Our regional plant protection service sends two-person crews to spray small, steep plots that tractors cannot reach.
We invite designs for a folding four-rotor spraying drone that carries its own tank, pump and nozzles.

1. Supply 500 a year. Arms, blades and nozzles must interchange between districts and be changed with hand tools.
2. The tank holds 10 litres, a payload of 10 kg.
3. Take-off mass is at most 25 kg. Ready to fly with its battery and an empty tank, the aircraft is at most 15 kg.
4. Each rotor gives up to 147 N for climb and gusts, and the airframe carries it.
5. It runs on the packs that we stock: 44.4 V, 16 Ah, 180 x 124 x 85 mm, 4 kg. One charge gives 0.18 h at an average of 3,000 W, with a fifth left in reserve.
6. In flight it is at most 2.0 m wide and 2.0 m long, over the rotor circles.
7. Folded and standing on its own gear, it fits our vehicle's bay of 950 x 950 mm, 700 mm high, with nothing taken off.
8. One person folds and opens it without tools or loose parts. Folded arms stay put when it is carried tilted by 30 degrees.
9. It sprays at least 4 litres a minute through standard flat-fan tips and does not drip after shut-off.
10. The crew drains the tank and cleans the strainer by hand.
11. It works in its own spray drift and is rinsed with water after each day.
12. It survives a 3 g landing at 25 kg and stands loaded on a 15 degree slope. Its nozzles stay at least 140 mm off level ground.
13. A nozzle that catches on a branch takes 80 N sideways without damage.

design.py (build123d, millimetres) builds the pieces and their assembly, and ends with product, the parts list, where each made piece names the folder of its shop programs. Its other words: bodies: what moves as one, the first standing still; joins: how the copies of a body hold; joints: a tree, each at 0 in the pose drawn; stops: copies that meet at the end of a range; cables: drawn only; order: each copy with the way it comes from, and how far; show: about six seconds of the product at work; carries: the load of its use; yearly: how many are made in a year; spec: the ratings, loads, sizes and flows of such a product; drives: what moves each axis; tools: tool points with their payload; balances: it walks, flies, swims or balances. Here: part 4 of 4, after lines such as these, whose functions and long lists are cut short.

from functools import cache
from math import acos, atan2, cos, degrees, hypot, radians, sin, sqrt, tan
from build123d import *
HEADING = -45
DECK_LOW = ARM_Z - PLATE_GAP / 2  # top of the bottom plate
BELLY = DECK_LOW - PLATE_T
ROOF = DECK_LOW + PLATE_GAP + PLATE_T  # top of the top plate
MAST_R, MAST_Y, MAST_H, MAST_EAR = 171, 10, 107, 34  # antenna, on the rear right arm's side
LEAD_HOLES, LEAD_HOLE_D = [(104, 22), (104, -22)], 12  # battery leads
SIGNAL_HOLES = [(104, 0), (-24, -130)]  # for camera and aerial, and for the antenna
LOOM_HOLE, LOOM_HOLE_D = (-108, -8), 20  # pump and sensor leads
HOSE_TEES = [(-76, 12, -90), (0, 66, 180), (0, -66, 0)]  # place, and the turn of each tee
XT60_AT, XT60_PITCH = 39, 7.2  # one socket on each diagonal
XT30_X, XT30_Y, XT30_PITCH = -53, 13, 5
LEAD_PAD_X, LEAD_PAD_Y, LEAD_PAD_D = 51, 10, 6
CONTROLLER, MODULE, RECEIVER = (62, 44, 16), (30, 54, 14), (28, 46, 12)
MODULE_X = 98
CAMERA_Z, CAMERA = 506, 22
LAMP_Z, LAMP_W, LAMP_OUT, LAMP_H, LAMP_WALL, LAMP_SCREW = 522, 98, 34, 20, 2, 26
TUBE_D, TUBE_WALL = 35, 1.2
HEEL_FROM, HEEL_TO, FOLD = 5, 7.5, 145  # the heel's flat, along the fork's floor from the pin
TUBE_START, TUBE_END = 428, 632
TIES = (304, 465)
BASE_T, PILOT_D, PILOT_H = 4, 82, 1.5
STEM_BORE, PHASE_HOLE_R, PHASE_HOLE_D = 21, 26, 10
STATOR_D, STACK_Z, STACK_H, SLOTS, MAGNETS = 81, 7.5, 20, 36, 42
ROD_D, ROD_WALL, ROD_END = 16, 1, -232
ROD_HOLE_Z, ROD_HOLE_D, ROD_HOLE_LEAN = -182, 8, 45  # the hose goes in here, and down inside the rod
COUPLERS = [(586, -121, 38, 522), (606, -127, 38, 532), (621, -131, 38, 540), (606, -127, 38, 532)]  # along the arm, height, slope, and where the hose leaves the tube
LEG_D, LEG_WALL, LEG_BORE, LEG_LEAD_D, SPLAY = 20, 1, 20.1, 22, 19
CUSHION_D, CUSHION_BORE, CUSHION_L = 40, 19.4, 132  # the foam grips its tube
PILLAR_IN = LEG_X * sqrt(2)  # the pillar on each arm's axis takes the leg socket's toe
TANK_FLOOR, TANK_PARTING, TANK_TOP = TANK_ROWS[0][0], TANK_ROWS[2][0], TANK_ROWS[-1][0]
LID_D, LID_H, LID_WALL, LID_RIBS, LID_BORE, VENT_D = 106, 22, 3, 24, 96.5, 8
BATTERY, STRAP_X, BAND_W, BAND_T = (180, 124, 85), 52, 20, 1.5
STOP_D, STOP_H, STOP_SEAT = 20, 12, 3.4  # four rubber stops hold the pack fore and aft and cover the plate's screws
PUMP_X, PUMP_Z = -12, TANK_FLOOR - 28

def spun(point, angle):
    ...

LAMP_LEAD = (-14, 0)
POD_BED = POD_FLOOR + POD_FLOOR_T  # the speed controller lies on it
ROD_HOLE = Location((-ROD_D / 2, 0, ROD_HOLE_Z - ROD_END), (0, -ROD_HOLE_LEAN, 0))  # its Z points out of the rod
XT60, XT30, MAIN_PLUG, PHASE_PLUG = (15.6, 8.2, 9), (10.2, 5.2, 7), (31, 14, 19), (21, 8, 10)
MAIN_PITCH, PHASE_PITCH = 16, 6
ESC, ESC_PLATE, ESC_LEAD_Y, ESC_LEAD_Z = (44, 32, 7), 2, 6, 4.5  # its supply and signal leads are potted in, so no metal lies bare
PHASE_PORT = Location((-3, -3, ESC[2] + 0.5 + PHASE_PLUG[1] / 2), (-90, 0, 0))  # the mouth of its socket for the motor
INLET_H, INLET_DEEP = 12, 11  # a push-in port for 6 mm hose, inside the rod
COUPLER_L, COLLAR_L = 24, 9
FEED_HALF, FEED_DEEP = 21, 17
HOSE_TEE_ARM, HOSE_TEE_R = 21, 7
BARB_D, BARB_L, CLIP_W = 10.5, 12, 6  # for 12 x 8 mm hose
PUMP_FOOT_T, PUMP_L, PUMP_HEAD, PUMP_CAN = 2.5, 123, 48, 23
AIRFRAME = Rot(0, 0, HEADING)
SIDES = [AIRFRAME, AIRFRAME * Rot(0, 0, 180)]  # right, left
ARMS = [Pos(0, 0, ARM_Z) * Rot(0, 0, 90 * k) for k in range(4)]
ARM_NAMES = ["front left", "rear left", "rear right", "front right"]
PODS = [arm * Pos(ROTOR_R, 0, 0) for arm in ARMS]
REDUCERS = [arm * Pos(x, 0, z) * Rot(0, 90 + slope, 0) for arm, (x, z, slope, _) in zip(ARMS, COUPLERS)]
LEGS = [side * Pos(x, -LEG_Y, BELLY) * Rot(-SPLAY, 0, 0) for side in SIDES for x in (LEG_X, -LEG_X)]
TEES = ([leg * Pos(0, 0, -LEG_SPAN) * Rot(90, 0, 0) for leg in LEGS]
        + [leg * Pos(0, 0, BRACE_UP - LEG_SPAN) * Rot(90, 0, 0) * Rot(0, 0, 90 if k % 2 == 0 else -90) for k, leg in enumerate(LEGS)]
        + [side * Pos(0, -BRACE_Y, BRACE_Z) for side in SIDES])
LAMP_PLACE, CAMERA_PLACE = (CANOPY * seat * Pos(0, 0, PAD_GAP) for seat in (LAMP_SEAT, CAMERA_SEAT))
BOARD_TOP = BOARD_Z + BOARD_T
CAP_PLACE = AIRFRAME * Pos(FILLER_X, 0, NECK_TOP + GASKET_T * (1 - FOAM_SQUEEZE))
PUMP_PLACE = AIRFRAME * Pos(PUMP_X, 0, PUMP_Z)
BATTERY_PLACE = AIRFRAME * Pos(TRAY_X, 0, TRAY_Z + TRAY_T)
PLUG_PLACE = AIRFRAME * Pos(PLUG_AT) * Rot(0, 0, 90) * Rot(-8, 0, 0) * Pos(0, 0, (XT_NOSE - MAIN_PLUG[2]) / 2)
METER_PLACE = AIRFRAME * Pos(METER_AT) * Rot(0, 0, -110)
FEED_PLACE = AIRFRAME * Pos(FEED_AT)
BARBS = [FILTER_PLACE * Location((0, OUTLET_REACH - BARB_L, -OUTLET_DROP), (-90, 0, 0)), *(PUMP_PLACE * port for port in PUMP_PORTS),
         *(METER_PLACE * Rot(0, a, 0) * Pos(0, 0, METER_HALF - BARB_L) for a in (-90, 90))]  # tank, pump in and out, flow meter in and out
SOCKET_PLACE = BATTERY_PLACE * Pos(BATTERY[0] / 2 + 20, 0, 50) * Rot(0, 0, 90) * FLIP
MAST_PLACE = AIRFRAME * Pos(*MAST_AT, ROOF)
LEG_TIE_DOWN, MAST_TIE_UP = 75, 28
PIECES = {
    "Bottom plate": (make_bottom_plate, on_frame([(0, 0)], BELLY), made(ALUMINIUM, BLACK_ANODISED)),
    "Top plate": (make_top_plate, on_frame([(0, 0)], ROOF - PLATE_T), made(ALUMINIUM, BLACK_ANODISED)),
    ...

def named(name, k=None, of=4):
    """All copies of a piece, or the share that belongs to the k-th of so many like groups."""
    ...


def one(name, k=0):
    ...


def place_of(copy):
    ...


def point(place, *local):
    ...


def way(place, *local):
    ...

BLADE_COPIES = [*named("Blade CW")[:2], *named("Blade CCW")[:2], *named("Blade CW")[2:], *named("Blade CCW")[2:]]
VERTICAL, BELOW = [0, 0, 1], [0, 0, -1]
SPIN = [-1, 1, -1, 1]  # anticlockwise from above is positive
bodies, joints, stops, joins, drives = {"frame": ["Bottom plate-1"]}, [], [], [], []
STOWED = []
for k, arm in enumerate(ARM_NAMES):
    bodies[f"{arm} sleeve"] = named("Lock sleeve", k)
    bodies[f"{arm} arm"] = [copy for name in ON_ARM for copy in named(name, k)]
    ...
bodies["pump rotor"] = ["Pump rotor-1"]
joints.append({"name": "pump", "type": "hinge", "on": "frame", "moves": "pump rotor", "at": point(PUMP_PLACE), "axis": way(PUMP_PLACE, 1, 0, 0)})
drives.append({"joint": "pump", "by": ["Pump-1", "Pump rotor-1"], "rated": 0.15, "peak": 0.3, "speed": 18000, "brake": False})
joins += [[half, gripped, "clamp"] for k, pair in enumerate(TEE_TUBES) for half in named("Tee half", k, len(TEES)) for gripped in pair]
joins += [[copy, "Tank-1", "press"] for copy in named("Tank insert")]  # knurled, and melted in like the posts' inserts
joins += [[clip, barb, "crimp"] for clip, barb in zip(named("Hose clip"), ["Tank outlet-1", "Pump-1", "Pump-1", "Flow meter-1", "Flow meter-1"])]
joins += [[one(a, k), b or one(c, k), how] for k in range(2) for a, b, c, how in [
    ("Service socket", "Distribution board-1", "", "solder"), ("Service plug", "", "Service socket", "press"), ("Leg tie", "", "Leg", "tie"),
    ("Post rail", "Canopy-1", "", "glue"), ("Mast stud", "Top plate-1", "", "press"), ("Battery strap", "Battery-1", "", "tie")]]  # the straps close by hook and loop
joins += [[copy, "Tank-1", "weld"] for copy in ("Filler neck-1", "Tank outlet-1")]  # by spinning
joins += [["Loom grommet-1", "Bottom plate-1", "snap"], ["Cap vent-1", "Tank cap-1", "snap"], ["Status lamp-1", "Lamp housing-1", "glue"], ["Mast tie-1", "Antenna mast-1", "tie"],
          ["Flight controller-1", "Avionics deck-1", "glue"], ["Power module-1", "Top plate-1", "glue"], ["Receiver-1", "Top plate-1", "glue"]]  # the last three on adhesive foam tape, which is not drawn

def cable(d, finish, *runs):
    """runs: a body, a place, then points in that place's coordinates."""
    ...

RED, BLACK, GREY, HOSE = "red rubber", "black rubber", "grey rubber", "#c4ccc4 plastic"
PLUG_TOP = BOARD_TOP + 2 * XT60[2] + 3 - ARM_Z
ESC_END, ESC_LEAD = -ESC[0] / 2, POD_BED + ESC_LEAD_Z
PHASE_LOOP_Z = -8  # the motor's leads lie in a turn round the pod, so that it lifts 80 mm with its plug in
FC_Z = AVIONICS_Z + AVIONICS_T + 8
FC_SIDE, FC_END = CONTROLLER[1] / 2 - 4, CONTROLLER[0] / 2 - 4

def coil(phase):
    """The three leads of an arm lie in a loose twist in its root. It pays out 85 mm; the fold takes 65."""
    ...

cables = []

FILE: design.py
for k, arm in enumerate(ARM_NAMES):
    inboard, outboard, socket_r = ("frame", ARMS[k]), (f"{arm} arm", ARMS[k]), XT60_AT * sqrt(2)
    for s, colour in ((-1, RED), (1, BLACK)):
        y = s * XT60_PITCH / 2
        cables.append(cable(4.5, colour, (*inboard, (socket_r, y, PLUG_TOP), (socket_r + 5, y * 1.3, PLUG_TOP + 9), (socket_r + 19, s * 8, 14), (PILLAR_IN, s * 10, 4), (142, s * 7, -2), *coil(-90 + 60 * s), (325, s * 4, -4), (370, s * 4, -5)),
                            (*outboard, (465, s * 4, -5), (600, s * 4, -7), (TUBE_END, s * 5, -8)),
                            (f"{arm} arm", PODS[k], (-36, s * ESC_LEAD_Y, -17), (ESC_END, s * ESC_LEAD_Y, ESC_LEAD))))
    x, y = spun((1, 0), 90 * k - HEADING)
    fore, side = (1 if x > 0 else -1), (1 if y > 0 else -1)
    cables.append(cable(2.5, GREY, ("frame", AIRFRAME, (fore * 20, side * FC_SIDE, FC_Z), (fore * 20, side * 36, FC_Z), (fore * 32, side * 56, FC_Z - 4)),
                        (*inboard, (PILLAR_IN, fore * side * 16, 10), (142, 4, 9), *coil(90), (325, 0, 4), (370, 0, 4)), (*outboard, (465, 0, 4), (590, 0, 0), (TUBE_END, 0, -4)),
                        (f"{arm} arm", PODS[k], (-36, 0, -18), (ESC_END, 0, ESC_LEAD))))
    for n in range(3):
        across_hole = spun((2.2, 0), 120 * (1 - n))
        hx, hy = across_hole[0] - PHASE_HOLE_R, -across_hole[1]
        cup, r = ((n - 1) * PHASE_PITCH, 0, PHASE_PLUG[2] + 3), 24 - 3.5 * n
        loop = [(*spun((r, 0), a), PHASE_LOOP_Z) for a in range(45, -91, -45)]
        cables.append(cable(3, BLACK, (f"{arm} arm", PODS[k] * Pos(0, 0, POD_BED) * PHASE_PORT, cup),
                            (f"{arm} arm", PODS[k], (*spun((r, 0), 85), PHASE_LOOP_Z - 4), *loop, (*spun((r, 0), -145), PHASE_LOOP_Z - 4 + 2 * n), (hx, hy, -4), (hx, hy, BASE_T), (-29, 2 * hy, STACK_Z - 1.5))))
    # the spray line: tee, under the arm, reducer, nozzle
    left = 1 if k < 2 else -1
    tee_y = HOSE_TEES[1][1] * left
    under = -(TUBE_D + 8) / 2
    leave = COUPLERS[k][-1]
    cables.append(cable(8, HOSE, ("frame", AIRFRAME, (fore * (HOSE_TEE_ARM - 8), tee_y, BELLY - HOSE_TEE_R), (fore * (HOSE_TEE_ARM + 3), tee_y, BELLY - HOSE_TEE_R), (fore * 42, tee_y, BELLY - 10), (fore * 80, left * 76, BELLY - 17)),
                        (*inboard, (165, 0, -34), (250, 0, -25), (286, 0, -23.5), (TIES[0], 0, under), (316, 0, -26), (338, 0, -32), (400, 0, -34)),
                        (*outboard, (438, 0, -33), (453, 0, -26), (TIES[1], 0, under), (TIES[1] + 11, 0, -22), (leave - 26, 0, -22.5), (leave, 0, -33), (leave + 23, 0, -72)), (f"{arm} arm", REDUCERS[k], (0, 0, -COLLAR_L - 6), (0, 0, 0))))
    cables.append(cable(6, HOSE, (f"{arm} arm", REDUCERS[k], (0, 0, 14), (0, 0, COUPLER_L + 4)), (f"{arm} arm", PODS[k] * Pos(0, 0, ROD_END) * ROD_HOLE, (0, 0, 16), (0, 0, 2)),
                        (f"{arm} arm", PODS[k], (0, 0, ROD_HOLE_Z - 15), (0, 0, ROD_END + INLET_H + 4), (0, 0, ROD_END + INLET_H - INLET_DEEP))))

FRAME = ("frame", AIRFRAME)
for s, colour, bow in ((-1, RED, -52), (1, BLACK, -28)):  # battery leads
    x, y = LEAD_HOLES[0][0], s * LEAD_HOLES[0][1]
    cables.append(cable(6, colour, (*FRAME, (LEAD_PAD_X, s * LEAD_PAD_Y, BOARD_TOP), (LEAD_PAD_X + 8, s * 12, BOARD_TOP + 18), (x - 16, y, BOARD_TOP + 18), (x - 1, y, DECK_LOW + 13), (x, y, DECK_LOW + 4), (x, y, BELLY - 4),
                                    (138, y - 3, 432), (172, bow - 8, 385)), ("frame", PLUG_PLACE, (s * MAIN_PITCH / 2, 0, MAIN_PLUG[2] + 20), (s * MAIN_PITCH / 2, 0, MAIN_PLUG[2] + 3))))
    cables.append(cable(6, colour, ("frame", BATTERY_PLACE, (BATTERY[0] / 2, s * MAIN_PITCH / 2, 73), (BATTERY[0] / 2 + 14, s * MAIN_PITCH / 2, 67)), ("frame", SOCKET_PLACE, (s * MAIN_PITCH / 2, 0, -3))))  # the pack's own
SERVICE_TOP = BOARD_TOP + 2 * XT30[2] + 3
LOOM_X, LOOM_Y = LOOM_HOLE
TIE_LEAD = (*spun((0, -(LEG_D + 5) / 2), 150), -LEG_TIE_DOWN)
for s, colour in ((-1, RED), (1, BLACK)):
    dy = s * XT30_PITCH / 2
    cables.append(cable(2, colour, (*FRAME, (XT30_X, XT30_Y + dy, SERVICE_TOP), (XT30_X - 3, XT30_Y + dy, ROOF), (-70, XT30_Y + dy, ROOF + 7), (-MODULE_X + MODULE[0] / 2, XT30_Y + dy, ROOF + 7))))  # power module
    cables.append(cable(2, colour, (*FRAME, (XT30_X, dy - XT30_Y, SERVICE_TOP), (XT30_X - 8, dy - XT30_Y, SERVICE_TOP + 8), (-92, LOOM_Y - 3 + dy / 2, 490), (LOOM_X + 3, LOOM_Y - 2 + dy / 2, DECK_LOW + 6))))  # pump
TO_LOOM = [(-40, -4, FC_Z), (-80, -4, 497)]
cables += [
    cable(5, BLACK, (*FRAME, (LOOM_X + 3, LOOM_Y - 2, DECK_LOW + 6), (LOOM_X + 3, LOOM_Y - 2, BELLY - 6), (-88, -40, 436), (-30, -52, 436), (36, -88, 432), (58, -108, 416)), ("frame", LEGS[0], TIE_LEAD, (2, 15, -95), (-14, 14, -125), (-20, 14, -200)),
          (*FRAME, (52, -150, 205), (80, -80, 170)), ("frame", PUMP_PLACE, (100, -40, 0), (100, -PUMP_CAN, 0))),  # pump: supply and speed signal in one sheath
    cable(1.5, GREY, (*FRAME, (-FC_END, -1, FC_Z), *TO_LOOM, (LOOM_X + 3, LOOM_Y + 1, DECK_LOW + 6))),  # pump signal
    cable(4.5, BLACK, (*FRAME, (-7, -FC_SIDE, FC_Z), (-7, -34, FC_Z), (-30, -30, FC_Z + 4), (-62, -26, 499), (-100, -12, 486), (LOOM_X - 3, LOOM_Y + 1, DECK_LOW + 4), (LOOM_X - 3, LOOM_Y + 1, BELLY - 6), (-112, -44, 440), (-100, -104, 432), (-84, -122, 414)),
          ("frame", LEGS[1], TIE_LEAD), (*FRAME, (-46, -156, 350), (-46, -166, 300), (-55, -170, 235), (-53, -166, 172)), ("frame", METER_PLACE, (0, -26, 4), (0, -10, 4))),  # flow meter
    cable(3, BLACK, (*FRAME, (-MODULE_X + MODULE[0] / 2, 2, ROOF + 7), (-60, 2, ROOF + 5), (-42, 1, FC_Z), (-FC_END, 1, FC_Z))),  # 5 V
    cable(2.5, BLACK, (*FRAME, (-MODULE_X, MODULE[1] / 2, ROOF + 7), (-90, 46, ROOF + 7), (0, 58, ROOF + 8), (88, 44, ROOF + 6), (MODULE_X, RECEIVER[1] / 2, ROOF + 6))),  # 12 V
    cable(2.5, GREY, (*FRAME, (MODULE_X - RECEIVER[0] / 2, 0, ROOF + 6), (62, 0, ROOF + 5), (42, 0, FC_Z), (FC_END, 0, FC_Z))),  # receiver
    cable(2, BLACK, ("frame", LAMP_PLACE, (0, 0, LAMP_OUT - 8), (-4, 0, 16), (*LAMP_LEAD, 3), (*LAMP_LEAD, -8)), (*FRAME, (-116, 18, ROOF + 19), (-92, 42, ROOF + 17), (-68, 76, ROOF + 8), (-30, 102, ROOF + 2),
          (16, 104, ROOF + 2), (40, 84, ROOF + 8), (30, 60, ROOF + 14), (4, 46, ROOF + 8), (-7, 32, FC_Z), (-7, FC_SIDE, FC_Z))),  # lamp; its loop lets the canopy come off before it is unplugged
    cable(3, BLACK, ("frame", CAMERA_PLACE, (CAMERA / 2, 0, 7), (24, 0, 10)), (*FRAME, (183, 39, 500), (209, 45, 485), (198, 25, 471), (168, 14, 460), (146, 8, 449), (116, 2, 444),
                                                                               (SIGNAL_HOLES[0][0], 1.2, BELLY - 5), (SIGNAL_HOLES[0][0], 1.2, DECK_LOW + 4), (88, 4, 486), (66, 8, 498), (63, 10, ROOF + 1), (72, 12, ROOF + 7),
                                                                               (MODULE_X - RECEIVER[0] / 2, 12, ROOF + 7))),  # camera
    cable(3, BLACK, ("frame", MAST_PLACE, (0, -8, MAST_H - 2), (0, -8, MAST_H - 20), (0, -5.7, MAST_TIE_UP + 12), (0, -5.5, MAST_TIE_UP), (0, -11, 16)), ("frame", ARMS[2], (184, 16, 28), (184, 38, 15), (178, 48, -12)),
          (*FRAME, (-68, -163, 461), (-48, -153, 449), (-31, -139, 446), (*SIGNAL_HOLES[1], BELLY - 5), (*SIGNAL_HOLES[1], DECK_LOW + 4), (-18, -114, 480), (0, -70, 494), (7, -36, FC_Z), (7, -FC_SIDE, FC_Z))),  # antenna
    cable(1.5, GREY, (*FRAME, (MODULE_X - RECEIVER[0] / 2, -12, ROOF + 7), (70, -12, ROOF + 6), (64, -9, 499), (88, -4, 486), (SIGNAL_HOLES[0][0], -1.8, DECK_LOW + 4), (SIGNAL_HOLES[0][0], -1.8, BELLY - 5),
                      (114, -4, 444), (150, -36, 432), (180, -76, 385), (196, -86, 350))),  # the receiver's aerial
    cable(3.5, BLACK, (*FRAME, (196, -86, 350), (203, -90, 312))),
    cable(12, HOSE, ("frame", BARBS[0], (0, 0, 1), (0, 0, 16)), (*FRAME, (-54, 74, PUMP_Z), (-22, 87, PUMP_Z), (10, 74, PUMP_Z)), ("frame", BARBS[1], (0, 0, 16), (0, 0, 1))),  # filter to pump
    cable(12, HOSE, ("frame", BARBS[2], (0, 0, 1), (0, 0, 30)), ("frame", BARBS[3], (0, 0, 30), (0, 0, 1))),  # pump to flow meter
    cable(12, HOSE, ("frame", BARBS[4], (0, 0, 1), (0, 0, 15)), (*FRAME, (-32, -201, 163), (-64, -208, 160), (-99, -186, 162), (-112, -140, 166), (-102, -90, 166), (-114, 0, 164), (-106, 110, 180), (-96, 154, 230)),
          ("frame", FEED_PLACE, (0, 0, -FEED_HALF - 6), (0, 0, FEED_DEEP - FEED_HALF))),  # flow meter to reducer
    cable(8, HOSE, ("frame", FEED_PLACE, (0, 0, FEED_HALF - FEED_DEEP), (0, 0, FEED_HALF + 6)), (*FRAME, (-98, 146, 360), (-98, 112, 412), (-80, 66, BELLY - 13),
          *((HOSE_TEES[0][0], HOSE_TEES[0][1] + HOSE_TEE_ARM + y, BELLY - HOSE_TEE_R) for y in (8, -8))))]  # reducer to the first tee
x, y, _ = HOSE_TEES[0]
z, far = BELLY - HOSE_TEE_R, HOSE_TEES[1][1] - HOSE_TEE_ARM
cables += [cable(8, HOSE, (*FRAME, (x + HOSE_TEE_ARM - 8, y, z), (x + HOSE_TEE_ARM + 3, y, z), (x + 44, y, z - 2), (-8, y + 12, z), (0, far, z), (0, far + 8, z))),
           cable(8, HOSE, (*FRAME, (x, y - HOSE_TEE_ARM + 8, z), (x, y - HOSE_TEE_ARM - 3, z), (x + 4, y - 34, z - 1), (x + 26, y - 44, z - 2), (-16, -28, z - 2), (0, -far, z), (0, -far - 8, z)))]


def put(names, direction, travel=40, **more):
    return {"put": [names] if isinstance(names, str) else list(names), "from": direction, "travel": travel, **more}


def drive_in(names, travel=45, approach=None):
    """Screws, nuts and inserts, each along its own axis; those that lie alike go in together. approach: the move that first brings them into a narrow place."""
    ways = {}
    for copy in names:
        ways.setdefault(tuple(way(place_of(copy), 0, 0, 1)), []).append(copy)
    if approach:
        return [{"put": alike, "path": [[travel * v for v in direction], approach]} for direction, alike in ways.items()]
    return [put(alike, list(direction), travel) for direction, alike in ways.items()]


def group(name, steps, direction, travel, **more):
    return [{"group": name, "steps": steps}, put("@" + name, direction, travel, **more)]


def arm_steps(k):
    of = lambda *names: [copy for name in names for copy in named(name, k)]
    out, inward, name = way(ARMS[k], 1, 0, 0), way(ARMS[k], -1, 0, 0), ARM_NAMES[k]
    bearings = list(zip(of("Bearing outer"), of("Bearing inner")))
    rotor = [{"put": of("Rotor cap")}, put(of("Motor shaft"), VERTICAL), put(of("Magnet ring"), BELOW)]
    motor = [{"put": of("Motor base")}, put(of("Phase grommet"), BELOW, 15), put(bearings[0], BELOW), put(of("Bearing spacer"), VERTICAL), put(of("Wave washer"), VERTICAL), put(bearings[1], VERTICAL), put(of("Stator", "Winding"), VERTICAL),
             *group(f"{name} bell", rotor, VERTICAL, 50), put(of("Shaft washer"), BELOW), *drive_in(of("Shaft screw"))]
    pod = [{"put": of("Motor pod")}, put(of("Speed controller"), VERTICAL), *drive_in(of("Controller screw")), {"put": of("Phase plug"), "path": [[7 * v for v in way(ARMS[k], 0, 1, 0)], [0, 0, 40]]},
           *group(f"{name} motor", motor, VERTICAL, 40), *drive_in(of("Motor screw"))]
    return [{"put": of("Inner hinge")}, put(of("Hinge bush")[0], VERTICAL), put(of("Hinge bush")[1], BELOW), put(of("Lock sleeve"), inward, 115), put(of("Hinge band"), inward, 20),
            *(put(disc, VERTICAL, 10) for disc in of("Hinge spring")), put(of("Outer hinge"), out, 45),
            *drive_in(of("Hinge pin", "Hinge nut")), put(of("Arm root"), inward, 70), *drive_in(of("Root dowel"), 12), put(of("Arm tube"), out), *drive_in(of("Root screw", "Tube screw")),
            *group(f"{name} pod", pod, out, 50), put(of("Pod cap"), VERTICAL), *drive_in(of("Clamp screw", "Key screw")),
            put(of("Rod socket"), BELOW), put(of("Nozzle rod"), BELOW, 60), put(of("Nozzle body", "Drip valve", "Nozzle cap", "Fan tip"), BELOW), *drive_in(of("Nozzle screw", "Nozzle nut"), 16),
            put(of("Prop hub"), VERTICAL), *drive_in(of("Hub screw")), put(of("Blade bush"), VERTICAL), put(of("Friction washer")[::2], VERTICAL),
            *(step for blade, eye in zip(BLADE_COPIES[2 * k:], of("Blade eye")) for step in group(blade, [{"put": [eye]}, put(blade, VERTICAL)], VERTICAL, 40)),
            put(of("Friction washer")[1::2], VERTICAL), put(of("Blade spring"), VERTICAL), put(of("Prop strap"), VERTICAL), put(of("Blade washer"), VERTICAL), *drive_in(of("Blade bolt"))]


def tee_steps(k):
    halves = named("Tee half", k, len(TEES))
    return [*(put(half, way(place_of(half), 0, 0, 1), 16) for half in halves), *drive_in(named("Tee screw", k, len(TEES)), 16)]


NOSE = way(AIRFRAME, 1, 0, 0)
FROM_AHEAD, FROM_BEHIND = ([s * 320 * v for v in NOSE] for s in (1, -1))
board = [{"put": ["Distribution board-1"]}, put(named("Arm socket") + named("Service socket"), VERTICAL)]
tank = [{"put": ["Tank-1"]}, put("Filler neck-1", VERTICAL), *drive_in(named("Tank insert")), put(["Tank outlet-1", "Strainer-1", "Filter bowl-1", "Bowl seal-1"], BELOW),
        put(["Pump-1", "Pump rotor-1"], BELOW), *drive_in(named("Hose clip")[:3], 10),
        put(named("Plate spacer"), VERTICAL, 50), put("Battery plate-1", VERTICAL, 50), *(put([one("Battery stop", k), one("Stop washer", k)], VERTICAL, 50) for k in range(4)),
        *(step for k in range(2) for step in group(f"hanger {k + 1}", [{"put": [one("Tank hanger", k)]}, *drive_in(named("Hanger nut", k, 2), 10)], VERTICAL, 40)),
        put(named("Tank bracket"), VERTICAL, 70), *drive_in(named("Tank washer"), 40), *drive_in(named("Tank screw") + named("Plate screw") + named("Bracket screw"))]  # hangers and brackets stay a turn loose until the legs are bolted
cap = [{"put": ["Tank cap-1"]}, put("Cap gasket-1", BELOW), put("Cap vent-1", VERTICAL)]
top = [{"put": ["Top plate-1"]}, put(named("Mast stud"), BELOW, 15), put(["Antenna mast-1", "Antenna-1"], VERTICAL), *drive_in(named("Mast nut"), 12), put(["Power module-1", "Receiver-1"], VERTICAL)]
lamp = [{"put": ["Lamp housing-1"]}, put("Status lamp-1", way(LAMP_PLACE, 0, 0, -1))]
canopy = [{"put": ["Canopy-1"]}, put("Camera washer-1", NOSE), put(["Camera-1", "Camera front-1"], NOSE), put("Lamp gasket-1", way(LAMP_PLACE, 0, 0, 1)),
          *group("tail lamp", lamp, way(LAMP_PLACE, 0, 0, 1), 20), *drive_in(["Camera screw-1", *named("Lamp screw")], 20), put(named("Post rail"), BELOW, 90), put(named("Canopy post"), BELOW, 90), *drive_in(named("Post insert"))]
order = [{"put": ["Bottom plate-1"]}, put(named("Lead grommet") + ["Loom grommet-1"], VERTICAL, 15), put(named("Board standoff"), VERTICAL), *drive_in(named("Deck screw")[:4]),
         put(named("Hose tee"), BELOW), *drive_in(named("Hose tee screw") + named("Hose tee nut")), *group("board", board, VERTICAL, 40), put(named("Deck standoff"), VERTICAL),
         put("Avionics deck-1", VERTICAL), *drive_in(named("Deck screw")[4:]), put("Flight controller-1", VERTICAL)]
for k, arm in enumerate(ARM_NAMES):
    order += group(f"{arm} arm", arm_steps(k), VERTICAL, 120)
order += [put(named("Pillar"), VERTICAL, 60), *drive_in(named("Belly screw")), put(named("Leg socket"), BELOW), *drive_in(named("Socket screw")),
          *group("tank", tank, BELOW, 150), *drive_in(named("Hanger screw"), 80),
          *(put(one("Leg", k), way(leg, 0, 0, -1), 180) for k, leg in enumerate(LEGS)),
          *(step for k, side in enumerate(SIDES) for name, travel in (("Leg bolt", 38), ("Leg nut", 14)) for step in drive_in(named(name, k, 2), travel, [200 * v for v in way(side, 0, -1, 0)])),
          put(named("Skid"), BELOW), *(put(one("Side brace", k), way(side, 0, -1, 0)) for k, side in enumerate(SIDES)), put("Cross brace-1", VERTICAL),
          *(step for k in range(len(TEES)) for step in tee_steps(k)), *drive_in(named("Skid plug")), *drive_in(named("Cushion"), CUSHION_L + 10),
          put(named("Arm plug") + named("Service plug"), VERTICAL), {"put": named("Lead tie"), "in_place": "tied"}, put(named("Rim seal"), VERTICAL), *group("top", top, VERTICAL, 40), *drive_in(named("Top screw")),
          {"group": "canopy", "steps": canopy}, {"put": ["@canopy"], "path": [[0, 0, 61], [60, 0, 0], [0, 0, 120]]},  # under the antenna
          *drive_in(named("Post screw")[:2], 20, FROM_AHEAD), *drive_in(named("Post screw")[2:], 20, FROM_BEHIND),
          {"put": named("Root tie") + named("Tube tie") + named("Leg tie") + ["Mast tie-1"], "in_place": "tied"},
          *(put([one("Hose reducer", k), one("Hose collar", k)], BELOW) for k in range(4)), put("Flow meter-1", BELOW), *drive_in(named("Hose clip")[3:], 10), put("Feed reducer-1", way(AIRFRAME, 0, 1, 0)), put("Main plug-1", NOSE),
          *group("cap", cap, VERTICAL, 30), {"put": ["Battery-1", "Battery socket-1"], "path": [[0, 0, STOP_H + 1], FROM_AHEAD]}, {"put": named("Battery strap"), "in_place": "threaded"}]

TURNS = 8
RUN = {f"{arm} rotor": spin * 360 * TURNS for arm, spin in zip(ARM_NAMES, SPIN)}
STOW = {name: value + RUN.get(name, 0) for stowed in STOWED for name, value in stowed.items()}

product = {
    "name": "Spray quadcopter",
    "yearly": 500,
    "pieces": {name: what if "bought" in what else {"folder": name.lower().replace(" ", "_"), **what} for name, (_, _, what) in PIECES.items()},
    "bodies": bodies, "joins": joins, "joints": joints, "stops": stops, "drives": drives, "cables": cables, "order": order,
    "balances": True,
    "tools": [{"on": "Tank-1", "at": [0, 0, TANK_PARTING], "payload_kg": 10}],
    "carries": [{"on": ["Tank-1"], "newtons": 100}],
    "show": [{"move": {**RUN, "pump": 360 * TURNS}, "seconds": 3, "steady": True}, {"move": STOW, "seconds": 1},
             {"move": {f"{arm} fold": FOLD for arm in ARM_NAMES}, "seconds": 1.5}, {"move": {f"{arm} fold": 0 for arm in ARM_NAMES}, "seconds": 1}],
    # each rotor gives 147 N at most, and the four arms are alike
    "spec": {"grams": 15000, "volts": 44.4, "watts": 3000, "run_hours": 0.18, "loads": [{"on": "Motor pod-1", "newtons": 147, "way": VERTICAL, "at": point(PODS[0])}],
             "flows": [{"of": "water", "bar": 0, "in": point(CAP_PLACE, 0, 0, LID_WALL + 7), "out": point(BARBS[0], 0, 0, BARB_L - 2), "bore": 2.5}]},
}
